A firm that rents therapy equipment to clinics and homes needs a motor-driven exoskeleton glove for the left hand. It bends and stretches each digit of a hand weakened by a stroke or an injury. Many of these hands are clenched and can't be pushed into a closed glove. Finger lengths differ, and patients grasp real objects while they train, so the palm side of the fingers must stay free of hard parts.

Units get knocked and pass from hirer to hirer. Soft parts must come off for washing, hard ones are wiped with disinfectant, and the firm's own bench changes a worn drive with hand tools. A therapist sets how far each finger may straighten, and this limit must hold even when the electronics fail. The free hand must be able to stop all motion. The glove works indoors without a cord, charges from a USB-C supply and follows IEC 60601-1 and IEC 60601-1-11.

The maker is a small medical-goods firm with assembly and sewing rooms, printers, lathes and mills; foundries, toolmakers, moulders, press shops, gear cutters, cloth cutters and board assemblers supply it.

| Need | Target or limit |
|---|---|
| Yearly volume | 5,000 |
| Build cost | 350 euros |
| Wrist girth | 155 to 175 mm |
| Width of fingertips, thumb | up to 17 mm, 20 mm |
| Steady resistance of each digit, at its tip | 2 N |
| Fist to straight under that load | 4 s at most |
| Force on a digit if control fails, fist to straight | 15 N at most |
| Steps of the straightening limit | 10° at most |
| Sideways knock on any outer joint | 15 N |
| Mass | 500 g at most |
| Largest box worn | 100 mm wide, 45 mm thick at most |
| Training on one charge, all digits loaded | 20 min |

The designer's answer:

**1. Reaching the fingertip without a closed glove**

The digits must be moved from the back of the hand. Three layouts can do it.

- Cords along the fingers: 2 N at about 100 mm from the knuckle is 0.2 N m. A cord 10 mm from the joint then carries 20 N, and this presses a weak hand's joints together.
- Hinges beside each knuckle: fingers 17 mm wide at a pitch of 20.6 mm leave 3.6 mm between them for two hinges. The hinges would also need setting for every finger length.
- One driven arched link, with a second link hanging on its end and reaching the fingertip. The finger closes the chain, so the elbow and the tip joint need no motor and find their own angles.

I take the third. Index and middle finger have their elbow 104 mm from the drive axle and a second link of 66 mm. The thumb has 58 mm and 52 mm. Two cloth straps pass under each digit and close by hook and loop alone; a wire buckle would put a hard part at a lower corner of each digit.

**2. Torque and speed from the worst lever**

The second link is free at both ends, so it can only push or pull along its own line. The greatest lever is the full 104 mm, and 2 N × 0.104 m = 0.21 N m.

The cost aim decides the motor. Five precision motors with planetary gears and encoders could use up the 350 euros alone, so I take standard 6 V, 60 rpm N20 gear motors of 0.045 N m. The ratio must be at least 0.21 / (0.045 × 0.85) = 5.5. I choose 7.08, which gives 0.27 N m and 51°/s without load.

**3. Four drives across one hand**

The gear motor is 24 mm long without its shaft and can't lie across a 20.6 mm pitch. It lies lengthwise, and bevel gears turn the corner. A single bevel stage of 7.08 with a 16-tooth pinion of module 0.5 needs a wheel 57 mm across. Two stages fit a nose 25 mm high: bevel 16:34, then spur 12:40 at 13 mm centres.

The case is 15.5 mm wide, and 17.8 mm over the ends of its pins, which leaves at least 2.8 mm between neighbours at rest. Each finger drive can swing 5° either way on trunnions, so the fingers can spread; two neighbours can't both swing fully toward each other.

At 0.5 N m a tooth of the output wheel carries 50 N on a 2.8 mm face, roughly 110 N/mm² at its root. The gears are therefore steel. The wheel and the tongue that holds the link are one piece. The tongue stands in the plane of the teeth and would block a hob, so the wheel is metal injection moulded.

**4. A force limit that needs no software**

A shunt at the motor driver limits each motor to 0.13 A, or 0.33 N m at the link, less than the 0.4 N m that a worn clutch still holds. Behind that stands a slip clutch on the intermediate shaft. There it needs 0.15 N m; on the output axle it would need 0.5 N m and over three times the spring force. Two greased faces give 2 × 0.12 × 144 N × 4.35 mm = 0.15 N m. At 0.21 N m the thumb would see 13.4 N, and a clutch that grips 12% harder would reach the 15 N allowed. The clutch nut is 1.2 mm thick; one of 1.5 mm would stand past the hub's end and rub on the case.

The lever is shortest with the digit straight: 67 mm for the index finger, 54 mm for the little finger and 52 mm for the thumb. The slip force is then 7.5, 9.3 and 9.6 N.

**5. A straightening limit the therapist can lock**

A software limit fails with the electronics. A lug under each finger's output wheel therefore meets a steel quadrant in the case. The quadrant has 14 notches, 8° apart, and a cone-point screw locks it. The arm that the lug meets stands 48° nearer the fist than the quadrant's lever. In line with the lever it couldn't hold a finger tighter than about half open, which is too far for a clenched hand; now the notches reach from 13° past the index finger's fist to 9° past straight. At slip the lug presses with 0.5 N m / 6.4 mm = 78 N. As delivered, each stop stands 1° past the straight pose. The thumb has two fixed ribs instead.

**6. Links that survive rental**

The links are channels of PA6-GF30, open toward the digit. Metal links would cost mass at the far end of the hand.

A 15 N sideways knock at the elbow, 79 mm from the tongue's first screw hole, gives 1,190 N mm / 4.4 mm³ = 270 N/mm² there, which hardened 420 steel carries. The same knock at 134 mm from the splay axis puts 103 N on the drive's stop peg, 19.5 mm behind that axis.

**7. Holding the thumb drive**

A thumb drive sewn to a wrap would press its reaction into the ball of the thumb. Its pod instead hangs in the fork of a rigid stay screwed to the housing. It rolls 15° each way with the thumb.

**8. Getting a clenched hand in, and the wrap out**

The neoprene wrap opens along the palm and at the web of the thumb, so the hand is laid in. Hook tabs lap by 35 mm on a 155 mm wrist. Four M2 screws hold the wrap's back plate to the housing, so the wrap can be washed alone. The straps can be unthreaded from the fingertip cradles.

**9. Power, stop and wiring**

Two lithium cells, 7.4 V and 0.7 Ah, feed the 6 V motors without a step-up converter. The rail draws at most 1 A, and 0.7 / 1 h = 42 min.

A latching stop button turns off the rail's transistor without the controller. It is 12 mm across and stands 3 mm proud, more than its 2.5 mm stroke, so a flat palm presses it home. The motors are held off while a USB cable is in.

Each finger drive has its own five-core harness and plug. The thumb's cores run in a 3.4 mm round cable with slack for the roll. A magnet on each output wheel and a sensor in the case read the link's angle, so no cable runs along a link.

**Making**

- PC-ABS mouldings: housing, pod and buttons.
- PA6-GF30 mouldings: cases, links and thumb stay. PA6: cradles and back plate.
- Metal injection moulding: gears and stop quadrants, then hardened; running bores and journals are ground. One drive design in five places makes 25,000 gear sets a year, which pays for the tools.
- Cold heading: axle pins and hollow-tipped link rivets.
- Stamping: clutch thrust washers.
- Board assembly: main board and five sensor boards.
- Hot pressing: wrap halves. Die or laser cutting: tabs and straps.
- Bought: gear motors, bronze bushes, disc springs, clutch nuts, magnets, battery, switches, sockets, screws and inserts.

**Assembly and service**

1. Stack each clutch, run it in, set it to 0.15 N m and lock its nut.
2. Press the two axle pins into the case lid; add sensor board, wheel, motor and clutch; close with the tray, in which a finger's stop already sits, and four screws.
3. Screw on the first link; rivet the second link and the cradle; thread the straps.
4. Screw the main board into the housing base, set in the four finger drives, plug in all five and close the cover with its battery.
5. Close the pod round the thumb drive, screw on the stay and rivet the pod into it.
6. Slide in the sewn wrap and fit its four screws.

To change a finger drive, the bench takes off the wrap, the stay with its pod and the cover, then lifts the drive out and unplugs it. The thumb drive can't be changed this way yet: the riveted stay covers one of the pod's two screws and needs a hole for the driver.

**Check against the brief**

- Volume, 5,000: not shown; the processes suit it, but the bench time to build 25,000 drives and set their clutches has to be worked out.
- Cost: not costed; suppliers' prices have to be held against the 350 euros before release. Standard motors, one shared drive and moulded gears serve it.
- Wrist: met; 15 mm of lap remains at 175 mm.
- Fingertips 17 mm, thumb 20 mm: met by saddles of radius 9.5 and 11.5 mm and tip straps 17.8 and 22 mm wide inside.
- Resistance, 2 N: met by calculation only for a load along the second link; 0.27 / 0.104 = 2.6 N at the longest lever. In the index finger's fist just 0.27 / 0.097 × sin 30° = 1.4 N acts square to the fingertip, and none where the second link comes into line with it on the way to half open; unless the finger's balance of forces shows that this is enough, links, ratio or motor must change.
- Stroke, 4 s: met by calculation; the middle finger's 114.5° at 38°/s takes 3.0 s.
- Force, 15 N: to be tested; 9.6 N by calculation with the digit straight. The little finger's last notch stands 17° past straight. There its lever shrinks to an estimated 39 mm and the force grows to about 13 N, so a clutch that grips 17% harder would reach the limit.
- Limit steps, 10°: 8° at the drive axle for the four fingers, and held mechanically. The index fingertip turns 227° over its drive's 108°, about 17° a notch shared by three joints; each joint's share has to be worked out, and the notches cut finer if one passes 10°. Missed for the thumb, whose limit is held mechanically but can't be set.
- Knock, 15 N: to be tested; tongue and peg are calculated only.
- Mass, 500 g: estimated at 370 to 410 g; to be weighed.
- Largest box: met, about 91 mm wide and 38 mm thick over stop button and back plate.
- Training, 20 min: met by calculation, 42 min.
- USB-C charging: provided; it takes at least 0.7 Ah / 0.4 A = 1.75 h.
- Finger lengths: drawn for one hand; the range that the links suit is still to be worked out.
- Palm side free of hard parts: met; only cloth passes under the digits. Without buckles the straps are harder to pull tight.
- Clenched hands, washing and bench exchange of finger drives: provided for; to be tested with users.
- Stop by the free hand: provided; to be tested. A transistor that fails conducting would defeat it, so a second one in series must be added.
- Disinfectant and both standards: to be tested. Liquid can reach the main board through the gaps beside the drives, which need seals first.

Weak spots: the output wheels are open to the air, so lint and liquid can reach the grease. A clutch washed free of it grips harder, so the slip force must also be tested after repeated wiping with disinfectant, and the case sealed better if it passes 15 N. Clutch wear of 0.1 mm lowers the slip torque at the link from 0.5 to about 0.4 N m, not far above the current limit of 0.33 N m. The thumb's limit can't be adjusted by hand. It needs a quadrant too, but the rib that ends its stroke at the fist stands where the quadrant would turn; the room for both in the nose has to be worked out. The model that follows doesn't have this quadrant, and that holds up its release.

design.py (build123d, millimetres) builds the pieces and their assembly, and ends with product, the parts list, where each made piece names the folder of its shop programs. Its other words: bodies: what moves as one, the first standing still; joins: how the copies of a body hold; joints: a tree, each at 0 in the pose drawn; stops: copies that meet at the end of a range; couples: gears, screws, belts and cables; cables: drawn only; order: each copy with the way it comes from, and how far; show: about six seconds of the product at work; stands: false if it is held, hung or bolted down; yearly: how many are made in a year; spec: the ratings, loads, sizes and flows of such a product; drives: what moves each axis; tools: tool points with their payload. Part 1 of 3:

FILE: design.py
"""Five-digit hand rehabilitation exoskeleton for the left hand, closed to a fist with the palm up."""

import math
from functools import cache

from build123d import *


# ---- Layout. Hand frame: x to the wrist, y to the little finger, z to the palm.
# Drive frame: origin on the output axle, x to the wrist, y to the palm, z to the axle heads.
HAND = Pos(0, 0, 15.4) * Rot(0, -28.5, 0)
THUMB = Pos(58.5, -80, 107.5) * Rot(0, 0, 61) * Rot(0, 10, 0) * Rot(-5, 0, 0)
FINGER_PITCH, FAN = 20.6, 1.5  # from one finger drive to the next, mm and degrees
FINGERS = {"index": 0, "middle": -6, "ring": -5, "little": 1}  # how far each drive stands behind the index drive
DIGITS = [*FINGERS, "thumb"]
FIRST = {"index": "long", "middle": "long", "ring": "ring", "little": "little", "thumb": "thumb"}
SECOND = {"index": "long", "middle": "long", "ring": "long", "little": "short", "thumb": "short"}
# Pose: the tongue against the drive, the second link against the hood, the cradle against the second link.
POSE = {"index": (118, -65, -30), "middle": (111.5, -55, -30), "ring": (112, -65.5, -24), "little": (122, -66, -26), "thumb": (167, -70, 50)}
HALF_OPEN = {**dict.fromkeys(FINGERS, (180, -65, 37)), "thumb": (190, -79, 62)}
STRAIGHT = {**dict.fromkeys(FINGERS, (226, -93, 117)), "little": (218, -100, 124), "thumb": (215, -92, 75)}  # the digit in line with the hand: a stroke ends here
SUPPLE = {"finger": (233, -97, 116), "thumb": STRAIGHT["thumb"]}  # a supple finger bends so far back, with its stop in the last notch
TONGUE_STOPS = (106, 285)  # ends of the slot in the nose
STOP_NOTCHES, THUMB_STOPS = range(131, 236, 8), (153, 219)  # where the lug of the output wheel meets a finger's stop quadrant, notch by notch, and the two ribs in the thumb's tray
LEVER_AHEAD = 48  # the quadrant's lever stands so far past the arm that the lug meets, and so stays clear of the stop screw's boss
LEVER_NOTCHES = [a + LEVER_AHEAD for a in STOP_NOTCHES]
STOP_SET = {f: min(a for a in STOP_NOTCHES if a >= STRAIGHT[f][0]) for f in FINGERS}  # as delivered: each finger's stop stands one degree past its own straight pose
TRAVEL = {"finger": (108, STOP_NOTCHES[-1]), "thumb": (155, 217)}  # all that the controller can be set to; a finger goes only as far as its stop is set
ELBOW_STOPS = {d: (a, -32.5) for d, a in zip(DIGITS, (-120, -120, -118, -120, -116.5))}  # the strap lands on the case; the heel meets the hood
CRADLE_STOPS = {"finger": (-43.5, 166.5), "thumb": (-31.5, 166.5)}
SPLAY, THUMB_SWIVEL, THUMB_ROLL = 5, 3, 15  # each way
DRAFT = 1

# ---- Gearing and slip clutch
MODULE, PRESSURE, SHIFT, BACKLASH = 0.5, 20, 0.3, 0.08
WHEEL_TEETH, PINION_TEETH, BEVEL_TEETH, BEVEL_PINION_TEETH = 40, 12, 34, 16
CENTRES = MODULE * (WHEEL_TEETH + PINION_TEETH) / 2
SPUR_RATIO, BEVEL_RATIO = WHEEL_TEETH / PINION_TEETH, BEVEL_TEETH / BEVEL_PINION_TEETH
WHEEL_T, WHEEL_HUB_D, WHEEL_HUB_Z = 2.8, 6, 3.6
STOP_LUG_X, STOP_LUG_W, STOP_LUG_Z = (5, 7.8), 2.4, -3.7
TONGUE_W, TONGUE_END, ROOT_SCREWS = 5, 30, (16.7, 21.7)  # the tongue's edge bears along the link's solid root, well past the screws
BEVEL_FACE = 2.2
# The clutch runs in the gears' lithium grease, ground steel on bronze: 2 faces x 0.12 x 144 N x 4.35 mm x 40 / 12 = 0.5 N m at the link, 1.5 times the current limit.
# Three disc springs in series hold it: 0.1 of wear leaves 0.4 N m, and it takes 0.15 to come near the limit; 260 N lay them flat.
# Each clutch is run in and set on the bench, before it is built in: its nut is turned until the wheel slips at 0.15 N m, and is held by thread locker.
FLANGE_D, FLANGE_Z, CLUTCH_HUB_D = 10, (-2.2, -1.6), 5
LINING_T, WEB_T, WASHER_T, HUB_FLATS, SHIM_FLATS = 0.2, 1, 0.38, 4.4, 4.5  # the flats keep the thrust washer, and so springs and nut, from turning on the hub
WEB_Z = (FLANGE_Z[0] - LINING_T - WEB_T, FLANGE_Z[0] - LINING_T)
LAND_D, LAND_H = 7.4, 0.15  # the web rubs only on a raised ring, from this diameter out
BEVEL_BACK_Z, BEVEL_RECESS_D, BEVEL_RIM_D, BEVEL_BORE = -5, 10.4, 12, CLUTCH_HUB_D + 0.1
SPRINGS, SPRING_D, SPRING_BORE, SPRING_T, SPRING_FREE, SPRING_H = 3, 10, 5.2, 0.4, 0.7, 0.565  # DIN 2093 B 10, each pressed from its free height to 144 N
SPRING_Z = WEB_Z[0] - LINING_T - WASHER_T
NUT_FLATS, NUT_T, NUT_PITCH, THREAD_Z, HUB_END_Z = 7, 1.2, 0.5, -5, -7.15  # M5 x 0.5; the hub ends past the nut and runs on the case
IDLER_PLAY = 0.1  # endwise: less than would close the bevel teeth's backlash
NUT_FLOOR_Z = HUB_END_Z - IDLER_PLAY / 2
AXLE_D, AXLE_L, AXLE_HEAD_D, AXLE_HEAD_H, AXLE_KNURL = 3, 16.5, 5, 1.3, 3
AXLE_PLAY, END_PLAY, LEAD_IN = 0.06, 0.3, 0.3  # a ground bore on its pin; the output wheel between the two halves of its case; the chamfer of a bore
TIGHT = 0.02  # a pin's plain shank, the bush or the motor in its moulded seat, which so has no play
PINION_HUB_D, JOURNAL_PLAY = 5.4, 0.02  # the bevel pinion's ground journal has less play than the motor's shaft, and so takes the tooth force
BUSH_D, BUSH_L, BUSH_POST_D = 8, 4, 2.8  # sintered bronze; the motor's boss is piloted in the same bore
MAGNET_D, MAGNET_T = 12, 2

# ---- N20 gear motor
MOTOR_W, MOTOR_H, MOTOR_GEARS, MOTOR_CAN, MOTOR_X = 12, 10, 9, 15, 27.4
MOTOR_END = MOTOR_X + MOTOR_GEARS + MOTOR_CAN
SHAFT_D, SHAFT_FLAT, SHAFT_L, MOTOR_BOSS_D, MOTOR_BOSS_H, TERMINAL_Y = 3, 2.5, 10, 4, 0.8, 4
FLAT_FROM = 1  # the end of the flat, from the motor's face: the bevel pinion is pushed home against it
BUSH_X, JOURNAL_D = MOTOR_X - BUSH_L / 2, MOTOR_BOSS_D - JOURNAL_PLAY
JOURNAL_Z = (CENTRES - MOTOR_X + BUSH_L + 0.2, CENTRES - MOTOR_X + FLAT_FROM)  # from the apex of the bevel gears
MOTOR_RPM, MOTOR_NM, GEAR_EFFICIENCY = 60, 0.045, 0.85
LIMIT_NM, CLUTCH_NM = 0.33, 0.5  # at the link: the current limit ends a stroke, and only a stronger finger or a knock makes the clutch slip

# ---- Drive case
NOSE_R, CASE_Z, CASE_FLOOR_Z, CASE_EDGE = 12.5, 7.75, 6.05, 1.2
CHEEK, NECK_Y, NECK_X, TAIL_Y, CASE_END = (8.3, 11.7), 9.5, (19, 23.4), 7.6, 56
CASE_SCREWS = [(x, s * y) for x, y in ((8.3, 9.7), (21.8, 7.4)) for s in (1, -1)]
SCREW_D, SCREW_L, SCREW_PILOT, SCREW_CLEAR, SCREW_WELL, SCREW_SEAT_Z = 1.6, 12, 1.25, 1.8, 3.4, 6.3
AXLE_SEAT_Z, AXLE_BOSS_D = 7.35, 5.4
NUT_ROOM_D, TRAY_BOSSES = 8.8, {0: 7, CENTRES: 11}  # outside the tray, round the pins' ends; the larger also covers the clutch nut
WHEEL_ROOM_D, BEVEL_ROOM_D, PINION_ROOM_W = 21.8, {"lid": 16.4, "tray": 18.2}, 10
PIVOT_X, PIVOT_D, PIVOT_Y = 29.5, 4, 9.9  # splay trunnions
PEG_X, PEG_D, PEG_Y, STOP_RIB = 49, 4, 9.1, (6, 2.2)  # splay stop
TRENCH_Y, SENSOR_X, SENSOR_W, SENSOR_T = 4.65, (2.9, 54.6), 9, 0.8  # drive board
SENSOR_BULGE_R, SENSOR_HOLE, POST_HOLE = 6, AXLE_BOSS_D + 0.2, BUSH_POST_D + 0.2  # the idler's boss and the bush's post locate it
HARNESS_X, HARNESS_Z, LEAD_AT, CORE_PITCH = 52.6, 3.2, (52, 3.5), 1.15
CORE_D, CORE_GRIP, HARNESS_W = 0.7, 0.6, 5.8  # the tray's tongue pinches the five cores in the lid's notch

# ---- A finger's stop: a notched quadrant on the tray's axle boss, moved by its lever and locked by a cone-point screw
QUADRANT_R, QUADRANT_HUB_D, QUADRANT_Z, NOTCH_DEPTH = 8.4, 7.8, (-6, -3.9, -1.75), 0.5  # underside, top of the notched plate, top of hub and lever
LEVER_W, LEVER_Z, LEVER_END = 2.4, -3, 11.9  # it ends flush in the nose
STOP_SCREW_D, STOP_SCREW_L, STOP_SCREW_PITCH, STOP_SCREW_TIP = 2.5, 4, 0.45, 0.2  # ISO 4027
STOP_SCREW_AT, STOP_SCREW_Z = 165, -4.8
STOP_SCREW_TURNS, STOP_SCREW_OUT = 1.5, 8  # turns until the notches pass it, and until it leaves its thread
STOP_BOSS_X, STOP_BOSS_W, STOP_INSERT_SUNK, STOP_HOLE_L = 8.7, 6.4, 0.2, 3.8
THUMB_RIB_X, THUMB_RIB_W = 1.2, 1.8  # the thumb's stop ribs span from the axle boss to the nose's wall

# ---- First links: tongue along x, hollow side toward -y
LINK_W, LINK_CORNER, LINK_WALL, LINK_LEAN, LINK_ROOT_X, ROOT_SOLID = 9.2, 3.2, 1.6, 2, 13.4, 9.4
ROOT_BACK, ROOT_RIM = [(LINK_ROOT_X, 4.3), (20, 4.8), (31, 6.3)], [(LINK_ROOT_X, -3.4), (21, -3.4), (32, -2.7)]
ARCHES = {  # back, rim, elbow pin, heading of the hood
    "long": ([(44, 6.6), (58, 4.4), (76, -2.8), (90, -13.2), (98.6, -23.8)], [(45, -3.5), (59, -6.5), (72, -12.4), (83, -21.5), (89.2, -30)], (96, -40.7), -70),
    "ring": ([(44, 6.6), (57, 4.4), (74.4, -2.6), (87.8, -12.7), (96.1, -22.9)], [(45, -3.5), (58, -6.4), (70.4, -12.1), (80.8, -20.8), (86.7, -29.1)], (93.5, -39.8), -70),
    "little": ([(43, 5.8), (55, 2.3), (67.4, -4.4), (78, -13.1)], [(45, -4), (57, -8.3), (67, -15.2), (72.5, -21.5)], (80, -30.6), -62),
    "thumb": ([(42, 6.3), (53, 3.8)], [(41, -3.7), (48, -6.5)], (57.5, -10.5), -35)}
LINK_PULL = {"long": 59, "ring": 59, "little": 67, "thumb": 89}  # the direction in which the back leaves its mould
HOOD_W, HOOD_CORNER = 10.8, 3.8
HOOD_STEP = {"long": (-3.6, 10.8), "ring": (-3.6, 10.8), "little": (-3.6, 10.8), "thumb": (0.6, 11.3)}  # where the hood begins on the back
HOOD_FOOT = {"long": -4.8, "ring": -4.8, "little": -4.8, "thumb": -7.8}  # and on the rim
HOOD_BACK = [(4, 11.4), (7.3, 10.9), (10.5, 9.8), (13.8, 7.7), (17, 4.6)]  # along and across the link, from the pin
HOOD_MOUTH = [(5.4, -3), (7.4, -1.9), (9.6, 0.9), (13, 4), (15.6, 7.4)]
HOOD_RIM, LINK_BACK, HOOD_SEAM = -2.9, 9.5, (0.3, 0.15)  # a fine seam runs over a finger's hood: width, depth
ROOT_SEAT_Z, ROOT_WELL, ROOT_SCREW_L = 3, 3.7, 6  # the screws pass the tongue and bear in both cheeks
PIN_D, PIN_HEAD_D, PIN_HEAD_H, PIN_PLAY, PIN_KNURL = 2, 3.2, 0.9, 0.2, 1.2
ELBOW_SEAT_Z, ELBOW_WELL, ELBOW_GRIP, CRADLE_GRIP = 4.9, 4.2, 10.3, 7.2
RIM_D, RIVET_BORE, RIVET_HOLLOW = 3, 1.4, 0.5  # a pin's hollow tip is rolled over behind the far cheek, against a stop, so that the cheeks aren't squeezed

# ---- Second links: elbow pin at the origin, cradle pin on x
REACH = {"long": 66, "short": 52}
ROD_W, ROD_CORNER, ROD_WALL, EYE_R = 7.1, 2.5, 1.4, 2.5
ROD_BACK = [(0.07, 7.2), (0.21, 9.9), (0.38, 11.3), (0.58, 10.8), (0.78, 8.1), (0.95, 4.4)]  # share of the length, height
ROD_RIM = [(0.21, 3.6), (0.36, 5.6), (0.56, 5.2), (0.76, 3), (0.9, -0.1)]
HEEL = [(-4, -2.45, 12), (1, -2.35, 12), (6, -2.2, 12), (8.6, -1.9, 9.8), (10.2, -1.2, 5.6), (11.2, -0.3, 3)]  # height, from, to
HEEL_W = 6.7

# ---- Cradle and straps: pin at the origin, x to the fingertip, y away from the nail
CRADLE_L, SADDLE_Y, SADDLE_T, SEAT_Y, LUG_T, LUG_R = 15, -7.6, 1.6, -8.2, 3.5, 2.3
STRAP_T, STRAP_W = 1, 11
SEATS = {"finger": 9.5, "thumb": 11.5}  # radius of the open saddle: digits up to 19 and 23 wide lie fully in it
TIPS = {"finger": (4.5, 4.4, 3.1, 7, 60), "thumb": (5.6, 5.4, 3.6, 8.5, 90)}  # inside the tip strap: half its top, bend over the bar, side, lower bend; angle of its lap
TIP_HOLE_D, TIP_HOLE_PITCH, TIP_HOLE_ROWS = 1.1, 2.1, (20, 36)  # two rows of five, at these angles of the lower bend
BAND_FLAT, BAND_X, BAND_TAIL, BAND_TAIL_W = 6, -8, 4, 5
BANDS = {"finger": (5.8, 12, 26, 6.5), "thumb": (7.5, 17, 8, 3.2)}  # inside radius, width, kink at the last knuckle, gap behind the kink
FOLD_R = 1

# ---- Main housing, in the hand frame
WALL, SEAM_GAP, LIP_H, LIP_PLAY, SEAM_TILT, CROWN_X = 2.2, 0.3, 1.1, 0.2, 2.2, 45
SEAM = Plane((17, 0, -2.1), x_dir=Vector(1, 0, 0).rotate(Axis.Y, SEAM_TILT), z_dir=Vector(0, 0, 1).rotate(Axis.Y, SEAM_TILT))
HOUSING = dict(front=17, rear=92.5, side=[(24.5, 44.2), (55, 44.4), (90, 35.2)], corners=(3, 3.5))
BASE_FORM = dict(depth=15.1, side=11, front=4, rear=4.5, power=3.9)  # depth, and how far each wall rounds in
COVER_FORM = dict(depth=-16.3, side=17, front=3, rear=5, power=2.7, lean=SEAM_TILT)  # it grows shallower toward the wrist
HOUSING_SCREWS = [(x, s * y) for x, y in ((39.5, 41.9), (75.5, 36.8)) for s in (1, -1)]
WELL_D, WELL_FLOOR, WINDOW_PLAY, SOCKET_D = 3.2, 5.3, 1.15, 6.6
CABLE_D, RELIEF_D, RELIEF_Y, RELIEF_L, RELIEF_BEND = 3.4, 5, -14, 4, 3.2
RELIEF_NECK, RELIEF_FLAT = (-1.3, 1.5), 2.1  # a flat on its neck keeps the angled relief from turning

# ---- Back plate: sewn to the wrap and screwed to the housing, so that the wrap comes off to be washed
UNDERSIDE = SEAM.location * Pos(-SEAM.origin.X, 0, BASE_FORM["depth"] / math.cos(math.radians(SEAM_TILT)))
BACK_X, BACK_W, BACK_T, BACK_HOLLOW_R, BACK_SEAT = (23, 74), 52, 1.5, 230, 1.2
BACK_SCREWS = [(x, s * FINGER_PITCH) for x in (37, 69) for s in (1, -1)]
BACK_SCREW_D, BACK_SCREW_L, BACK_WELL, BACK_CORNER = 2, 4, 4.6, 6
INSERT_WALL, INSERT_L = 0.5, 3  # heat-set inserts
STITCH_D, STITCH_PITCH, STITCH_EDGE = 1.2, 7, 2.2

# ---- Main board, sockets, buttons and battery
BOARD_X, BOARD_Y, BOARD_Z, BOARD_T = (59, 89.2), 30.5, 4.4, 1.2
BOARD_SCREWS, BOARD_SCREW_L, BOARD_RIBS = [(63, -27.5), (83, -27.3), (63, 22.5)], 6, (-14.5, 9, 20)
DRIVE_SOCKETS = {"index": (64, -19.5), "middle": (64, -8.5), "ring": (64, 2.5), "little": (64, 13.5), "thumb": (70, -25)}
CELL_SOCKET, LAMP_AT = (77.3, -7.5), (77, -2.2)
BUTTONS, CAPS = {"stop": (79.5, -20), "start": (79.5, 5)}, {"stop": 12, "start": 9}  # places and diameters
SWITCH_W, SWITCH_H, STEM_W, STEM_TOP, SWITCH_TRAVEL = 8.5, 8.2, 3.3, 12.5, 2.5
CAP_WALL, CAP_GRIP, CAP_FLANGE, CAP_FLANGE_Z, SLEEVE_L = 1.3, 1.8, 0.9, (6.6, 7.6), 1.8
# The stop stands 3 proud, more than its stroke: a palm, a forearm or the table presses it home. The start ends under the cover's face.
CAP_L, CAP_ROUND = {"stop": 15, "start": 11.7}, {"stop": 2, "start": 0.8}
USB_W, USB_H, USB_L, USB_OVERHANG, USB_RECESS = 8.94, 3.26, 6.8, 1.4, (13.4, 7)  # USB-C receptacle; the recess takes a plug of 12.35 x 6.5
USB_MOUTH, USB_TURN, USB_WALL = (65.5, 41), -12, 1.05  # in the wall on the little finger's side
CELL, CELL_X, TAPE_T, SWELL = (36, 52, 7.2), 52.5, 0.5, 0.7
TAPE, SHEET_CORNER = (CELL[0] - 8, CELL[1] - 8), 2
GUARD, GUARD_Y, FENCE_T = (37, 60, 0.5), 1.5, 1.2  # a sheet on two ribs keeps the drives' tails off the pack

# ---- Thumb pod, in the thumb's drive frame turned so that z points to the hand
POD_SEAM = Plane.XY.offset(4)
POD = dict(front=7, rear=66, side=[(7, 14.2), (38, 18.6), (63, 15.4)], corners=(3.5, 12), face=17, edge=2.5)  # a dome, cut off flat round the window
POD_BASE_FORM = dict(depth=8.2, side=5.5, front=3, rear=6, power=2.6)
POD_COVER_FORM = dict(depth=-20.5, side=18.5, front=23, rear=26, power=2.25)
POD_SCREWS = [(36, s * 14.8) for s in (1, -1)]
POD_EXIT, POD_EXIT_TURN, POD_EXIT_SWING = (63.6, -7.5), -14, 25  # the cable leaves in the seam
ROLL_X, ROLL_Z, ROLL_APART, ROLL_LUG_R, ROLL_LUG_L = 40.5, 14.7, 14, 2.3, 4
FORK_T, FORK_SHOULDER, FORK_GAP = 3, 4.5, ROLL_APART + ROLL_LUG_L + END_PLAY
FORK_X = [ROLL_X + s * (FORK_GAP / 2 + FORK_T) for s in (-1, 1)]  # the outer faces of its cheeks
ROLL_GRIP = FORK_X[1] - FORK_X[0]

# ---- Thumb plate: a stay from the pod's fork to a foot on the housing, which takes the thumb drive's reaction off the wrap
PLATE = [(FORK_X[0], -5.5), (FORK_X[1], -5.5), (FORK_X[1], 15), (65.2, 24), (65.2, 31.2), (48, 42), (43.5, 33), (FORK_X[0], 12)]
PLATE_FACES, PLATE_CORNER, PLATE_WINDOW = ((15, 4.5), (18.2, 6.5)), 3, 6.8  # toward pod and wrap: height under the roll axis, and slope
FOOT_PLACE = UNDERSIDE * Pos(77.6, -26.1) * Rot(0, 0, 60)
FOOT_Y, FOOT_T, FOOT_BEVEL, FOOT_FILLET = (-6, 4.8), 3, 1.2, 0.8
FOOT_SCREWS, FOOT_SCREW_D, FOOT_SCREW_L, FOOT_HEAD_D = (-6.5, 0, 6.5), 2.5, 6, 5.6  # ISO 10642: their cones leave the foot no play

# ---- Wrap, in the product's frame: x, back, palm, thumb side and its height, little-finger side and its height, fullness
WRAP_T, WRAP_GAP, OPENING_Y, PALM_FROM_Z = 3.4, 1.5, 30, 85  # it opens along the palm, beside the two underlaps
WEB_SLIT = Pos(10, 0, 80) * Rot(0, 25, 0)
FLAP_ROOT_X, FLAP_SLIT = -2, 1.2  # one flap a knuckle, 30 long: a straight finger bends it aside with about 0.3 N
WRAP = [(-40, 58, 96, -35, 76, 34, 76, 3.4), (-30, 47, 98, -37, 72, 37, 70, 3.4), (-20, 37.5, 100, -39, 71, 40, 66, 3.4), (-10, 32.3, 102, -41, 72, 42, 64, 3.4),
        (0, 32.4, 103, -42, 77, 42, 64, 3.3), (10, 36.8, 104, -45, 82, 42, 66, 3.3), (20, 41.8, 105.5, -53, 86, 42, 69, 3.1),
        (30, 46.7, 107.5, -60, 89, 42, 72, 2.9), (40, 51.6, 109, -62, 92, 42, 74, 2.7), (50, 56.6, 109.5, -55.5, 94, 42, 75, 2.8),
        (60, 61.5, 107.5, -39.3, 95, 43, 75, 3.1), (70, 65.6, 105.6, -23.8, 90, 44, 75, 3), (80, 65.3, 104.8, -20.5, 86, 45, 75, 2.8),
        (90, 62, 104, -21, 84, 45, 74, 2.5), (100, 59.5, 103, -22.5, 83, 44.5, 73, 2.3), (110, 59.5, 101.5, -23.5, 83, 44, 72, 2.3)]
KNUCKLE_EDGES = {-1: [(-27, 34), (-26.5, 46), (-12, 62), (1.5, 76), (10.5, 89), (16, 100), (18.5, 111)],
                 1: [(-27, 34), (-26.5, 46), (-8, 60), (10, 74), (19.5, 89), (21.5, 101), (21, 111)]}
CUFF_EDGE = [(103, 54), (105, 78), (104, 94), (97, 110)]
HEM_PITCH, HEM_DEPTH = 2.4, 0.4  # the overlock stitches draw the cuff's edge in
THUMB_HOLE = [(25, -34, 104), (26, -46, 101), (28, -56, 93), (32, -60, 83), (35, -57, 72), (30, -54, 66), (24, -53, 72), (16, -49, 81), (18, -46, 94), (22, -38, 102)]
THUMB_ROOT = Plane((32, -18, 80), z_dir=(-0.3, -0.9, 0.35))  # the hole's edge is cut toward this point
TAB_T, TAB_CORNER = 3, 10.5
UNDERLAP_W, UNDERLAP_FLAT, UNDERLAP_BEND = 35, 7, (37, -38)  # the tabs lap by 35, so the cuff, 155 round as drawn, closes on wrists of up to 180 without stretching
TABS = {"palm": (28, 11, UNDERLAP_BEND, (34, -20), 2), "wrist": (32, 11, UNDERLAP_BEND, (34, -20), 2), "web": (11, 11, (60, -6), 2)}  # width, flat tip, bends, flat root
TAB_PLACES = {"palm": Pos(38, UNDERLAP_FLAT, 108.1) * Rot(-2, -5, 0), "wrist": Pos(81, UNDERLAP_FLAT, 104.5) * Rot(0, 5, 0), "web": Pos(7.8, -44.8, 78) * Rot(89, -27, -31)}


def polar(r, degrees):
    return Vector(r * math.cos(math.radians(degrees)), r * math.sin(math.radians(degrees)))


def tan(degrees):
    return math.tan(math.radians(degrees))


def post(at, d, z0, z1, taper=DRAFT / 2):
    """A round boss or core pin from z0, where it is d across, narrowing toward z1."""
    return Solid.make_cone(d / 2, d / 2 - abs(z1 - z0) * tan(taper), abs(z1 - z0), Plane((*at, z0), z_dir=(0, 0, z1 - z0)))


def pin(at, d, z0, z1):
    return Solid.make_cylinder(d / 2, abs(z1 - z0), Plane((*at, z0), z_dir=(0, 0, z1 - z0)))


def block(at, size, z0, z1, taper=DRAFT / 2):
    """A rib or window from z0, where it has this size, narrowing toward z1."""
    less = 2 * abs(z1 - z0) * tan(taper)
    return Solid.make_loft([Pos(*at, z) * Wire.make_rect(size[0] - k, size[1] - k) for z, k in ((z0, 0), (z1, less))], ruled=True)


def wedge(half, low, high, length=200):
    """All that lies between two drafted sides, which are half from the middle plane at y = 0 and close in toward +y."""
    with BuildPart() as part:
        with BuildSketch(Plane.YZ):
            Polygon(*[(y, s * (half - y * tan(DRAFT))) for y, s in ((low, -1), (high, -1), (high, 1), (low, 1))], align=None)
        extrude(amount=length / 2, both=True)
    return part.part


# ------------------------------------------------------------------ gears
def flank(teeth, shift):
    """Radius and half tooth angle at the root, and at three points of the involute."""
    pitch, alpha = MODULE * teeth / 2, math.radians(PRESSURE)
    base, root, tip = pitch * math.cos(alpha), pitch - MODULE * (1.25 - shift), pitch + MODULE * (1 + shift)
    half = (MODULE * (math.pi / 2 + 2 * shift * math.tan(alpha)) - BACKLASH / 2) / (2 * pitch) + math.tan(alpha) - alpha
    start = max(base, root + 0.1)
    points = [(r, math.degrees(half - math.tan(a := math.acos(base / r)) + a)) for r in (start, (start + tip) / 2, tip)]
    return [(root, points[0][1] + math.degrees(0.04 / root)), *points]


def toothed(teeth, side):
    """The outline of a gear from one flank; a tooth stands on +x."""
    edges, step = [], 360 / teeth
    for k in range(teeth):
        up, down = ([polar(r, k * step + s * a) for r, a in side] for s in (-1, 1))
        edges += [Edge.make_line(*up[:2]), Edge.make_three_point_arc(*up[1:]), Edge.make_line(up[3], down[3]),
                  Edge.make_three_point_arc(*down[1:]), Edge.make_line(*down[:2]), Edge.make_line(down[0], polar(side[0][0], (k + 1) * step - side[0][1]))]
    return Face(Wire(edges))


def bevel_teeth(teeth, mate, shift):
    """Straight bevel teeth with the apex at the origin and the gear at -z; the flank is that of the back cone's spur gear."""
    cone, distance = math.atan2(teeth, mate), MODULE * math.hypot(teeth, mate) / 2
    virtual = teeth / math.cos(cone)
    side = [(cone + math.atan((r - MODULE * virtual / 2) / distance), a / math.cos(cone)) for r, a in flank(virtual, shift)]
    outer, inner = distance / math.cos(cone), (distance - BEVEL_FACE) / math.cos(cone)  # where back and front cone meet the axis
    wide = 1.4 * distance
    with BuildPart() as gear:
        loft([Pos(0, 0, -h) * toothed(teeth, [(h * math.tan(angle), a) for angle, a in side]) for h in (0.7 * (distance - BEVEL_FACE) * math.cos(cone), 1.3 * distance * math.cos(cone))], ruled=True)
        with BuildSketch(Plane.XZ):
            Polygon((0, -outer), (wide, wide * math.tan(cone) - outer), (wide, wide * math.tan(cone) - inner), (0, -inner), align=None)
        revolve(axis=Axis.Z, mode=Mode.INTERSECT)
    return gear.part


def axle_bore(z0, z1, stock=0.0):
    """From its mouth at z0, which has a lead-in, to z1."""
    r, way = (AXLE_D + AXLE_PLAY) / 2, math.copysign(1, z1 - z0)
    with BuildPart() as bore:
        with BuildSketch(Plane.XZ):
            Polygon((0, z0), (r + LEAD_IN, z0), (r - stock, z0 + way * (LEAD_IN + stock)), (r - stock, z1), (0, z1), align=None)
        revolve(axis=Axis.Z)
    return bore.part


def make_output_wheel():
    bore = axle_bore(WHEEL_HUB_Z, -WHEEL_T)
    with BuildPart() as wheel:
        with BuildSketch():
            add(toothed(WHEEL_TEETH, flank(WHEEL_TEETH, -SHIFT)))
            with Locations((TONGUE_END - TONGUE_W / 2, 0)):
                Rectangle(TONGUE_END - TONGUE_W / 2, TONGUE_W, align=(Align.MAX, Align.CENTER))
                Circle(TONGUE_W / 2)
        extrude(amount=WHEEL_T / 2, both=True)
        add(pin((0, 0), WHEEL_HUB_D - 0.1, 0, WHEEL_HUB_Z))  # seat of the magnet
        chamfer(wheel.edges().sort_by(Axis.Z)[-1], 0.2)
        add(block((sum(STOP_LUG_X) / 2, 0), (STOP_LUG_X[1] - STOP_LUG_X[0], STOP_LUG_W), -WHEEL_T / 2, STOP_LUG_Z))  # stop lug
        add(bore, mode=Mode.SUBTRACT)
        with Locations(*[(x, 0) for x in ROOT_SCREWS]):
            Hole(SCREW_D / 2)
    return wheel.part


def make_idler_pinion():
    bore = axle_bore(WHEEL_T / 2, HUB_END_Z - 1)
    with BuildPart() as pinion:
        extrude(Pos(0, 0, FLANGE_Z[1]) * toothed(PINION_TEETH, flank(PINION_TEETH, SHIFT)), WHEEL_T / 2 - FLANGE_Z[1], dir=(0, 0, 1))
        add(pin((0, 0), FLANGE_D, *FLANGE_Z))  # friction face of the slip clutch
        chamfer(pinion.edges().filter_by(GeomType.CIRCLE).group_by(SortBy.RADIUS)[-1].sort_by(Axis.Z)[-1], 0.2)
        add(pin((0, 0), CLUTCH_HUB_D, FLANGE_Z[0], HUB_END_Z))
        chamfer(pinion.edges().sort_by(Axis.Z)[0], LEAD_IN)
        add([block((0, s * (HUB_FLATS / 2 + 1)), (CLUTCH_HUB_D, 2), WEB_Z[0], HUB_END_Z, 0) for s in (1, -1)], mode=Mode.SUBTRACT)
        add(bore, mode=Mode.SUBTRACT)
    return pinion.part


def make_bevel_wheel():
    with BuildPart() as wheel:
        add(bevel_teeth(BEVEL_TEETH, BEVEL_PINION_TEETH, -SHIFT))
        add(pin((0, 0), 30, BEVEL_BACK_Z, -10), mode=Mode.SUBTRACT)
        add(pin((0, 0), BEVEL_RIM_D, WEB_Z[1] - LAND_H, BEVEL_BACK_Z))
        add(pin((0, 0), BEVEL_RIM_D + 1, BEVEL_BACK_Z + 1.1, BEVEL_BACK_Z))
        add(pin((0, 0), FLANGE_D, *WEB_Z))
        add(pin((0, 0), BEVEL_RECESS_D, WEB_Z[0], -10), mode=Mode.SUBTRACT)  # room for washers and disc springs
        add([pin((0, 0), LAND_D, z - LAND_H, z + LAND_H) for z in WEB_Z], mode=Mode.SUBTRACT)
        Hole(BEVEL_BORE / 2)
    return wheel.part


def make_bevel_pinion():
    """Apex at the origin, the motor toward -z."""
    with BuildPart() as pinion:
        add(bevel_teeth(BEVEL_PINION_TEETH, BEVEL_TEETH, SHIFT), rotation=(0, 0, 180 / BEVEL_PINION_TEETH))
        add(pin((0, 0), PINION_HUB_D, -MODULE * BEVEL_TEETH / 2 - 0.2, JOURNAL_Z[0]))
        add(pin((0, 0), JOURNAL_D, *JOURNAL_Z))
        with BuildSketch():
            Circle(SHAFT_D / 2 + 0.05)  # a slip fit with retaining compound: the flat drives, and its end takes the thrust
            with Locations((0, SHAFT_FLAT - SHAFT_D / 2 + 0.05)):
                Rectangle(SHAFT_D, SHAFT_D, align=(Align.CENTER, Align.MIN), mode=Mode.SUBTRACT)
        extrude(amount=-20, mode=Mode.SUBTRACT)
    return pinion.part


def ring(outside, bore, height):
    with BuildPart() as part:
        with BuildSketch():
            Circle(outside / 2)
            Circle(bore / 2, mode=Mode.SUBTRACT)
        extrude(amount=height)
    return part.part


def make_pinion_bush():
    with BuildPart() as bush:
        add(ring(BUSH_D, MOTOR_BOSS_D, BUSH_L))
        chamfer(bush.edges().filter_by(GeomType.CIRCLE), 0.2)
    return bush.part


def make_friction_washer():
    return ring(FLANGE_D, BEVEL_BORE, LINING_T)


def make_clutch_shim():
    """The thrust washer, keyed on the hub's flats."""
    with BuildPart() as washer:
        with BuildSketch():
            Circle(SPRING_D / 2)
        extrude(amount=WASHER_T)
        with BuildSketch():
            Circle(BEVEL_BORE / 2)
            Rectangle(SPRING_D, SHIM_FLATS, mode=Mode.INTERSECT)
        extrude(amount=WASHER_T, mode=Mode.SUBTRACT)
    return washer.part


def make_clutch_nut():
    with BuildPart() as nut:
        with BuildSketch():
            RegularPolygon(NUT_FLATS / 2, 6, major_radius=False)
            Circle(CLUTCH_HUB_D / 2, mode=Mode.SUBTRACT)
        extrude(amount=NUT_T)
    return nut.part


def make_clutch_spring():
    """At its free height: it stands into its neighbours by as much as they squeeze it."""
    with BuildPart() as disc:
        with BuildSketch(Plane.XZ):
            Polygon((SPRING_D / 2, 0), (SPRING_D / 2, SPRING_T), (SPRING_BORE / 2, SPRING_FREE), (SPRING_BORE / 2, SPRING_FREE - SPRING_T), align=None)
        revolve(axis=Axis.Z)
    return disc.part


def make_angle_magnet():
    return ring(MAGNET_D, WHEEL_HUB_D, MAGNET_T)


# ------------------------------------------------------------------ pins and screws
def domed_pin(d, length, head_d, head_h):
    """The head's underside is the origin; the shank points to -z and ends in a lead-in."""
    with BuildPart() as part:
        with BuildSketch(Plane.XZ):
            with BuildLine():
                Polyline((0, head_h), (0, -length), (d / 2 - 0.2, -length), (d / 2, 0.4 - length), (d / 2, 0), (head_d / 2, 0), (head_d / 2, head_h / 3))
                TangentArc((0, head_h), (head_d / 2, head_h / 3), tangent=(1, 0))
            make_face()
        revolve(axis=Axis.Z)
    return part.part


def make_axle_pin():
    return domed_pin(AXLE_D, AXLE_L, AXLE_HEAD_D, AXLE_HEAD_H)


def hollow_pin(length):
    """A link's pin without its rolled rim."""
    with BuildPart() as part:
        add(domed_pin(PIN_D, length + 1, PIN_HEAD_D, PIN_HEAD_H))
        split(bisect_by=Plane.XY.offset(-length))
        add(pin((0, 0), RIVET_BORE, RIVET_HOLLOW - length, -length), mode=Mode.SUBTRACT)
    return part.part


def link_pin(grip):
    """A semi-tubular rivet, as set."""
    shank = hollow_pin(grip)
    with BuildPart() as part:
        add(shank)
        with BuildSketch(Plane.XZ):
            with BuildLine():
                rim = CenterArc(((RIM_D + RIVET_BORE) / 4, -grip), (RIM_D - RIVET_BORE) / 4, 180, 180)
                Line(rim @ 1, rim @ 0)
            make_face()
        revolve(axis=Axis.Z)
    return part.part


def make_hinge_pin():
    return link_pin(ELBOW_GRIP)


def make_cradle_pin():
    return link_pin(CRADLE_GRIP)


def make_roll_pin():
    """It stays in when the wrap comes off."""
    return link_pin(ROLL_GRIP)


def pan_screw(length, head_d, head_h, point, d=SCREW_D):
    with BuildPart() as screw:
        add(pin((0, 0), head_d, 0, head_h))
        fillet(screw.edges().sort_by(Axis.Z)[-1], head_h / 2)
        add(pin((0, 0), d, 0, point - length))
        add(Solid.make_cone(d / 2, 0.15 if point > 1 else d / 2 - point, point, Plane((0, 0, point - length), z_dir=(0, 0, -1))))
        for size in ((1.9, 0.55), (0.55, 1.9)):  # cross recess
            add(block((0, 0), size, head_h, head_h - 0.8, 10), mode=Mode.SUBTRACT)
    return screw.part


def make_case_screw():
    return pan_screw(SCREW_L, 3, 1.33, 1.28)


def make_short_screw():
    return pan_screw(BOARD_SCREW_L, 3, 1.33, 1.28)


def make_root_screw():
    return pan_screw(ROOT_SCREW_L, 3.2, 1.3, 0.2)


def make_back_screw():
    return pan_screw(BACK_SCREW_L, 4, 1.6, 0.24, BACK_SCREW_D)


def make_foot_screw():
    with BuildPart() as screw:
        add(pin((0, 0), FOOT_SCREW_D, 0, -FOOT_SCREW_L))
        chamfer(screw.edges().sort_by(Axis.Z)[0], 0.25)
        add(post((0, 0), FOOT_HEAD_D, 0, (FOOT_SCREW_D - FOOT_HEAD_D) / 2, 45))
        with BuildSketch():
            RegularPolygon(0.75, 6, major_radius=False)
        extrude(amount=-1.1, mode=Mode.SUBTRACT)
    return screw.part


def heat_insert(d):
    return ring(d + 2 * INSERT_WALL, d, -INSERT_L)


def make_back_insert():
    return heat_insert(BACK_SCREW_D)


def make_foot_insert():
    return heat_insert(FOOT_SCREW_D)


def make_stop_insert():
    return heat_insert(STOP_SCREW_D)


def make_stop_screw():
    cone = (STOP_SCREW_D - STOP_SCREW_TIP) / 2
    with BuildPart() as screw:
        add(pin((0, 0), STOP_SCREW_D, 0, cone - STOP_SCREW_L))
        chamfer(screw.edges().sort_by(Axis.Z)[-1], 0.25)
        add(post((0, 0), STOP_SCREW_D, cone - STOP_SCREW_L, -STOP_SCREW_L, 45))
        with BuildSketch():
            RegularPolygon(0.65, 6, major_radius=False)
        extrude(amount=-1.6, mode=Mode.SUBTRACT)
    return screw.part


# ------------------------------------------------------------------ gear motor: face on z = 0, shaft to +z
def make_gear_motor():
    end = -MOTOR_GEARS - MOTOR_CAN
    with BuildPart() as motor:
        with Locations((0, 0, -0.75), (0, 0, 0.75 - MOTOR_GEARS)):
            Box(MOTOR_W, MOTOR_H, 1.5)  # gearbox plates
        for s in (1, -1):
            add(pin((s * (MOTOR_W / 2 - 1.1), s * (1.1 - MOTOR_H / 2)), 2, -1, 1 - MOTOR_GEARS))
        add(pin((-1.8, -1.8), 5.8, 1 - MOTOR_GEARS, -5))  # middle gears
        add(pin((0, 0), MOTOR_BOSS_D, 0, MOTOR_BOSS_H))
        add(pin((0, 0), SHAFT_D + 0.06, -2, 2), mode=Mode.SUBTRACT)
        add([pin((s * 4.5, 0), SCREW_D, 0, -1.5) for s in (1, -1)], mode=Mode.SUBTRACT)  # its two M1.6 holes stay empty: the case holds the gearbox
        with BuildSketch(Plane.XY.offset(-MOTOR_GEARS)):
            Circle(MOTOR_W / 2)
            Rectangle(MOTOR_W + 1, MOTOR_H, mode=Mode.INTERSECT)
        extrude(amount=-MOTOR_CAN)
        add(pin((0, 0), 5, end, end - 1))  # rear bearing
        with Locations((TERMINAL_Y, 0, end - 1.5), (-TERMINAL_Y, 0, end - 1.5)):
            Box(0.4, 1.8, 3)
    return motor.part


def make_motor_shaft():
    with BuildPart() as shaft:
        add(pin((0, 0), SHAFT_D, -4.5, SHAFT_L))
        add(pin((0, 0), 7, -4.5, -1.6))  # last gear
        with Locations((0, SHAFT_FLAT - SHAFT_D / 2, FLAT_FROM)):
            Box(SHAFT_D, SHAFT_D, SHAFT_L, align=(Align.CENTER, Align.MIN, Align.MIN), mode=Mode.SUBTRACT)
    return shaft.part


# ------------------------------------------------------------------ drive case
def case_outline(z, inset=0.0):
    """The outline at this height over the parting, drawn in by the draft."""
    less = inset + z * tan(0.6 * DRAFT)
    nose, neck, tail, end = NOSE_R - less, NECK_Y - less, TAIL_Y - less, CASE_END - less
    with BuildSketch(Plane.XY.offset(z)) as outline:
        with BuildLine():
            CenterArc((0, 0), nose, 90, 180)
            side = [Spline((0, nose), (CHEEK[0], CHEEK[1] - less), (NECK_X[0], neck), tangents=((1, 0), (1, 0))), Line((NECK_X[0], neck), (NECK_X[1], neck)),
                      Spline((NECK_X[1], neck), (NECK_X[1] + 2.8, tail), tangents=((1, 0), (1, 0))), Line((NECK_X[1] + 2.8, tail), (end - 1.6, tail)),
                      RadiusArc((end - 1.6, tail), (end, tail - 1.6), 1.6)]
            mirror(side, about=Plane.XZ)
            Line((end, tail - 1.6), (end, 1.6 - tail))
        make_face()
    return outline.sketch


def nose_slot():
    """The tongue swings in it; its ends are the hard stops."""
    low, high = TONGUE_STOPS
    with BuildPart() as slot:
        with BuildSketch():
            Polygon(*[polar(r, low) + polar(TONGUE_W / 2, low - 90) for r in (8, 20)], polar(24, 150), polar(24, 230),
                    *[polar(r, high) + polar(TONGUE_W / 2, high + 90) for r in (20, 8)], (-4, 0), align=None)
        extrude(amount=WHEEL_T / 2 + 0.35)
    return slot.part


def harness_way():
    return block((CASE_END - 1, 0), (6, HARNESS_W), 0, HARNESS_Z + CORE_GRIP / 2)


def solder_room():
    """A window over the drive board's solder joints"""
    return block((HARNESS_X - 0.3, 0), (3.4, SENSOR_W + 0.2), CASE_FLOOR_Z - 1, CASE_Z + 0.1)


def nut_room():
    return post((CENTRES, 0), NUT_ROOM_D, CASE_FLOOR_Z - 1, -NUT_FLOOR_Z)


def bush_room(d, start):
    return Plane.YZ * pin((0, 0), d, start, MOTOR_X + 1)


def case_half(name):
    """What both halves share, from the parting at z = 0 upward."""
    outlines, slot = [case_outline(z) for z in (0, CASE_Z)], nose_slot()
    with BuildPart() as half:
        loft(outlines, ruled=True)
        fillet(half.faces().sort_by(Axis.Z)[-1].edges(), CASE_EDGE)
        for d, x, y0, y1 in ((PIVOT_D - 0.1, PIVOT_X, PIVOT_Y, -PIVOT_Y), (PEG_D, PEG_X, PEG_Y, 0)):  # trunnions and stop peg, half in each half
            peg = Solid.make_cylinder(d / 2, y0 - y1, Plane((x, y0, 0), x_dir=(0, 0, -1), z_dir=(0, -1, 0)))
            add(peg.chamfer(0.3, None, peg.edges().filter_by(GeomType.CIRCLE)))
        split(bisect_by=Plane.XY)
        add(post((0, 0), WHEEL_ROOM_D, 0, CASE_FLOOR_Z), mode=Mode.SUBTRACT)  # output wheel
        for at in CASE_SCREWS[:2]:
            add(post(at, 3.4, CASE_FLOOR_Z, 2))
        add(post((CENTRES, 0), BEVEL_ROOM_D[name], 0, CASE_FLOOR_Z), mode=Mode.SUBTRACT)  # bevel wheel
        add(block(((CENTRES + BUSH_X) / 2, 0), (BUSH_X - CENTRES, PINION_ROOM_W), 0, CASE_FLOOR_Z), mode=Mode.SUBTRACT)  # bevel pinion
        add(block(((MOTOR_X + MOTOR_END) / 2, 0), (MOTOR_END - MOTOR_X - TIGHT, MOTOR_W - TIGHT), (MOTOR_H - TIGHT) / 2, 0, -DRAFT / 2), mode=Mode.SUBTRACT)  # the screws clamp the motor's plates on its floor
        add(block(((CENTRES + SENSOR_X[1] + 0.2) / 2, 0), (SENSOR_X[1] + 0.2 - CENTRES, 2 * TRENCH_Y), 0, CASE_FLOOR_Z), mode=Mode.SUBTRACT)  # way for the board
        add(slot, mode=Mode.SUBTRACT)
    return half.part


def screw_notch(at, margin=0.0):
    """The seat of a case screw's head, open to the edge."""
    outward = at[1] + math.copysign(3, at[1])
    return extrude(Pos(at[0], (at[1] + outward) / 2, SCREW_SEAT_Z - margin) * SlotCenterToCenter(3, SCREW_WELL + 2 * margin, 90, mode=Mode.PRIVATE), 3, mode=Mode.PRIVATE)

def make_case_lid():
    """The half with the axle and screw heads. The drive is built up in it, on its two pins."""
    half, notches = case_half("lid"), [screw_notch(at) for at in CASE_SCREWS]
    with BuildPart() as lid:
        add(half)
        add(post((BUSH_X, 0), BUSH_POST_D, CASE_FLOOR_Z, BUSH_D / 2 - 0.5).cut(bush_room(BUSH_D - TIGHT, CENTRES)))  # it clamps the bush into the tray's seat
        add(harness_way(), mode=Mode.SUBTRACT)
        add(solder_room(), mode=Mode.SUBTRACT)
        add(post((0, 0), AXLE_BOSS_D, CASE_FLOOR_Z, WHEEL_HUB_Z + END_PLAY / 2))
        add(post((CENTRES, 0), AXLE_BOSS_D, CASE_FLOOR_Z, (WHEEL_T + IDLER_PLAY) / 2))
        with Locations((0, 0, CASE_Z), (CENTRES, 0, CASE_Z)):
            CounterBoreHole((AXLE_D - TIGHT) / 2, AXLE_HEAD_D / 2 + 0.2, CASE_Z - AXLE_SEAT_Z)
        add([post((x, 0), AXLE_D + 2 * LEAD_IN, AXLE_SEAT_Z, AXLE_SEAT_Z - 0.4, 45) for x in (0, CENTRES)], mode=Mode.SUBTRACT)
        add(notches, mode=Mode.SUBTRACT)
        with Locations(*CASE_SCREWS):
            Hole(SCREW_CLEAR / 2)
    return lid.part


def bush_seat():
    """Half a bore for the bush in two ribs, with a lip before it"""
    front = MOTOR_X - BUSH_L
    with BuildPart() as seat:
        add(block((BUSH_X - 0.55, 0), (BUSH_L + 1, PINION_ROOM_W + 1), CASE_FLOOR_Z, 0))
        add([bush_room(BUSH_D - TIGHT, front), bush_room(PINION_HUB_D + 0.6, CENTRES), block((BUSH_X, 0), (1.4, 2 * PINION_ROOM_W), 0, CASE_FLOOR_Z)], mode=Mode.SUBTRACT)
    return seat.part


def stop_frame(angle, side, width):
    """Its x runs along a stop of this width, which the wheel's lug meets when the tongue stands at this angle."""
    return Rot(0, 0, angle) * Pos(0, side * (STOP_LUG_W + width) / 2)


def on_stop_screw(radius):
    return Rot(0, 0, STOP_SCREW_AT) * Pos(radius, 0, STOP_SCREW_Z) * Rot(0, 90, 0)


STOP_SCREW = on_stop_screw(QUADRANT_R - NOTCH_DEPTH + STOP_SCREW_TIP / 2 + STOP_SCREW_L)
STOP_INSERT = on_stop_screw(NOSE_R - STOP_INSERT_SUNK)


def make_stop_quadrant():
    """Its lever stands along x, and the arm that the wheel's lug meets stands nearer the fist; each notch takes the screw's cone with both flanks."""
    (floor, plate, top), arm, lever = QUADRANT_Z, stop_frame(-LEVER_AHEAD, 1, LEVER_W), stop_frame(0, 1, LEVER_W)
    first, last = STOP_SCREW_AT - LEVER_NOTCHES[-1] - 6, math.degrees(math.asin((STOP_LUG_W / 2 + LEVER_W + 0.3) / QUADRANT_R))
    with BuildPart() as quadrant:
        with BuildSketch(Plane.XY.offset(floor)):
            with BuildLine():
                rim = CenterArc((0, 0), QUADRANT_R, first, last - first)
                Polyline(rim @ 1, (0, (rim @ 1).Y), (0, 0), rim @ 0)
            make_face()
            for angle in LEVER_NOTCHES:
                with Locations(Rot(0, 0, STOP_SCREW_AT - angle) * Pos(QUADRANT_R - NOTCH_DEPTH, 0)):
                    Polygon((0, 0), (1, -1), (1, 1), align=None, mode=Mode.SUBTRACT)
        extrude(amount=plate - floor)
        add(post((0, 0), QUADRANT_HUB_D, floor, top))
        add([(frame * block((QUADRANT_R / 2, 0), (QUADRANT_R, LEVER_W), plate, top, 0)) & pin((0, 0), 2 * QUADRANT_R, floor, top) for frame in (arm, lever)])
        add(lever * block(((STOP_LUG_X[0] + LEVER_END) / 2, 0), (LEVER_END - STOP_LUG_X[0], LEVER_W), LEVER_Z, top, 0))  # lever
        add([post((0, 0), AXLE_BOSS_D + 0.1, floor, top), post((0, 0), AXLE_BOSS_D + 2 * LEAD_IN + 0.1, floor, floor + 0.4, 45)], mode=Mode.SUBTRACT)
    return quadrant.part


def lever_slot():
    """The nose's slot is deeper where the lever runs; its ends keep the screw over the notches."""
    ends = [[(stop_frame(angle, 1, LEVER_W) * Pos(r, side * (LEVER_W / 2 + 0.02))).position for r in (9, 20)] for angle, side in ((LEVER_NOTCHES[0], -1), (LEVER_NOTCHES[-1], 1))]
    with BuildPart() as slot:
        with BuildSketch():
            Polygon(*ends[0], polar(24, 240), *ends[1][::-1], polar(6, 240), align=None)
        extrude(amount=0.1 - LEVER_Z, taper=DRAFT / 4)
    return slot.part


def tray_stop(frame, start, width):
    """A rib from the nose's wall inward, under the output wheel."""
    rib = frame * block(((start + NOSE_R) / 2, 0), (NOSE_R - start, width), CASE_FLOOR_Z + 0.2, WHEEL_T / 2 + 0.4).mirror(Plane.XY)
    return rib & pin((0, 0), 2 * NOSE_R - 1, 0, -CASE_Z)


def case_tray(stops, *slots):
    """The two axle pins, which stand tight in it, and the tongue at its tail locate it on the lid."""
    half, seat, boss_z = case_half("tray"), bush_seat(), (WHEEL_T + END_PLAY) / 2
    with BuildPart() as tray:
        add(half)
        add(post((0, 0), AXLE_BOSS_D, CASE_FLOOR_Z, boss_z))
        add([post((x, 0), d, CASE_Z, AXLE_L - AXLE_SEAT_Z, 35) for x, d in TRAY_BOSSES.items()])
        add([nut_room(), *slots], mode=Mode.SUBTRACT)
        add(seat)
        add(block((CASE_END - 0.6, 0), (1.1, HARNESS_W - 0.3), 0.1, CORE_GRIP / 2 - HARNESS_Z))  # cord grip
        with Locations((0, 0), (CENTRES, 0)):
            Hole((AXLE_D - TIGHT) / 2)
        add([post((x, 0), AXLE_D + 2 * LEAD_IN, z, z + 0.4, 45) for x, z in ((0, boss_z), (CENTRES, -NUT_FLOOR_Z))], mode=Mode.SUBTRACT)
        add([post(at, SCREW_PILOT + 0.05, 0, 6.3) for at in CASE_SCREWS], mode=Mode.SUBTRACT)
        mirror(tray.part, Plane.XY, mode=Mode.REPLACE)
        add(stops)
    return tray.part


def moulded_case_tray():
    return case_tray([tray_stop(Rot(0, 0, STOP_SCREW_AT), STOP_BOSS_X, STOP_BOSS_W)], lever_slot())


def make_case_tray():
    moulded, d = moulded_case_tray(), STOP_SCREW_D + 2 * INSERT_WALL
    with BuildPart() as tray:
        add(moulded)
        add([STOP_INSERT * pin((0, 0), d, 1, -STOP_HOLE_L), STOP_INSERT * post((0, 0), d, -STOP_HOLE_L, -STOP_HOLE_L - 1, 59)], mode=Mode.SUBTRACT)
    return tray.part


def make_thumb_case_tray():
    return case_tray([tray_stop(stop_frame(angle, side, THUMB_RIB_W), THUMB_RIB_X, THUMB_RIB_W) for angle, side in zip(THUMB_STOPS, (-1, 1))])


def make_drive_board():
    with BuildPart() as board:
        with BuildSketch():
            with Locations((sum(SENSOR_X) / 2, 0)):
                Rectangle(SENSOR_X[1] - SENSOR_X[0], SENSOR_W)
            with Locations((CENTRES, 0)):
                Circle(SENSOR_BULGE_R)
                Circle(SENSOR_HOLE / 2, mode=Mode.SUBTRACT)
            with Locations((BUSH_X, 0)):
                Circle(POST_HOLE / 2, mode=Mode.SUBTRACT)
        extrude(amount=SENSOR_T)
    return board.part


# ------------------------------------------------------------------ links
def hump(plane, low, high, half, corner, lean):
    """A section with a round back at x = high and two sides that lean in; half is its half width at x = 0."""
    points = [(x, s * (half - x * tan(lean))) for x, s in ((low, -1), (high, -1), (high, 1), (low, 1))]
    face = Face(Wire.make_polygon(points))
    return plane * face.fillet_2d(corner, face.vertices().sort_by(Axis.X)[2:])


def across(at, toward):
    """The plane of a section: its x points toward the link's back, its y along the pins."""
    toward = Vector(toward).normalized()
    return Plane(at, x_dir=toward, z_dir=toward.cross(Vector(0, 0, 1)))


def hood_frame(kind):
    return Pos(*ARCHES[kind][2]) * Rot(0, 0, ARCHES[kind][3])


def arch(kind):
    """Points of the back and of the rim, from the root into the hood."""
    back, rim = ARCHES[kind][:2]
    end = lambda u, v: (hood_frame(kind) * Pos(u + 3, v)).position
    return [*ROOT_BACK, *back, end(HOOD_STEP[kind][0], LINK_BACK)], [*ROOT_RIM, *rim, end(HOOD_FOOT[kind], HOOD_RIM)]


@cache
def first_link_body(kind, wall=0.0):
    """Arch and hood as one solid; with a wall, the room inside them, which runs out past rim and mouth."""
    back, rim = (Edge.make_spline([Vector(p) for p in points]) for points in arch(kind))
    start = (ROOT_SOLID + wall) / rim.length if wall else 0  # the root stays solid round the tongue
    slant = 5.5 / back.length if wall else 0  # so that the core draws out
    sections, hood = [], []
    for k in range(12):
        t = start + (1 - start) * k / 11
        u = t + slant * (1 - k / 11) ** 3
        low, high = rim @ t, back @ u + (back % u).cross(Vector(0, 0, wall))
        sections.append(hump(across(low, high - low), -1.5 - wall, (high - low).length, LINK_W / 2 - wall, LINK_CORNER - wall, LINK_LEAN))
    crown, foot = Edge.make_spline([Vector(p) for p in (HOOD_STEP[kind], *HOOD_BACK)]), HOOD_FOOT[kind] + wall
    for k in range(8):
        t = (wall + (crown.length - wall) * k / 7) / crown.length
        low, high = Vector(foot + (HOOD_BACK[-1][0] - foot) * k / 7, HOOD_RIM), crown @ t - Vector(0, wall / (crown % t).X)
        hood.append(hood_frame(kind) * hump(across(low, high - low), -3 - wall, (high - low).length, HOOD_W / 2 - wall, HOOD_CORNER - wall, 1.2 * DRAFT))
    return Solid.make_loft([s.outer_wire() for s in sections]).fuse(Solid.make_loft([s.outer_wire() for s in hood]))


def first_link_trim(kind):
    """All that lies beyond the rim, the hood's mouth and the root's end."""
    mouth = [(hood_frame(kind) * Pos(*p)).position for p in HOOD_MOUTH]
    rim = [Vector(p) for p in arch(kind)[1]]
    rim[0] += Vector(0.2, 0)
    along, down = polar(1, LINK_PULL[kind] - 90), polar(-90, LINK_PULL[kind])
    top = Vector(ROOT_BACK[0]) + Vector(0.2, 1)
    with BuildPart() as trim:
        with BuildSketch():
            with BuildLine():
                Spline(*rim)
                Line(rim[-1], mouth[0])
                Spline(*mouth)
                Polyline(mouth[-1], mouth[-1] + along * 40, mouth[-1] + along * 40 + down, top - along * 40 + down, top - along * 40, top, rim[0])
            make_face()
        extrude(amount=30, both=True)
    return trim.part


def hood_seam(kind):
    crown = [Vector(p) for p in (HOOD_STEP[kind], *HOOD_BACK)]
    with BuildPart() as seam:
        with BuildSketch(Plane(hood_frame(kind))):
            with BuildLine():
                floor = Spline(*[p - Vector(0, HOOD_SEAM[1]) for p in crown])
                Polyline(floor @ 1, floor @ 1 + Vector(2, 10), floor @ 0 + Vector(-1, 3), floor @ 0 - Vector(1, 0), floor @ 0)
            make_face()
        extrude(amount=HOOD_SEAM[0] / 2, both=True)
    return seam.part


def tongue_slot(margin=0.0):
    with BuildPart() as slot:
        with BuildSketch():
            Polygon((8, -8), (34, -8), (34, TONGUE_W / 2 + 0.05 + margin), (8, TONGUE_W / 2 + 0.05 + margin), align=None)
        extrude(amount=5, both=True)
        add(wedge(WHEEL_T / 2 + 0.1 + margin, -10, 10), mode=Mode.INTERSECT)
    return slot.part


def first_link_cores(kind):
    """The side cores: wells and holes of the two root screws, and of the elbow pin."""
    elbow = ARCHES[kind][2]
    root = [pin((x, 0), ROOT_WELL, ROOT_SEAT_Z, 30).fuse(pin((x, 0), SCREW_CLEAR, ROOT_SEAT_Z, ROOT_SEAT_Z - ROOT_SCREW_L - 0.5)) for x in ROOT_SCREWS]
    return [*root, pin(elbow, ELBOW_WELL, ELBOW_SEAT_Z, 30).fuse(pin(elbow, PIN_D - TIGHT, ELBOW_SEAT_Z, -7))]


def first_link(kind):
    outside, cuts = first_link_body(kind), [first_link_trim(kind), first_link_body(kind, LINK_WALL), tongue_slot(), *first_link_cores(kind)]
    cuts += [] if kind == "thumb" else [hood_seam(kind)]
    with BuildPart() as link:
        add(outside)
        for cut in cuts:
            add(cut, mode=Mode.SUBTRACT)
    return link.part


def make_long_first_link():
    return first_link("long")


def make_ring_first_link():
    return first_link("ring")


def make_little_first_link():
    return first_link("little")


def make_thumb_first_link():
    return first_link("thumb")


def along_rod(kind, points):
    """Shares of the length and heights as points; the short link is bowed less."""
    bow = 0.5 + 0.5 * REACH[kind] / REACH["long"]
    return [Vector(share * REACH[kind], y * bow if share > 0.1 else y) for share, y in points]
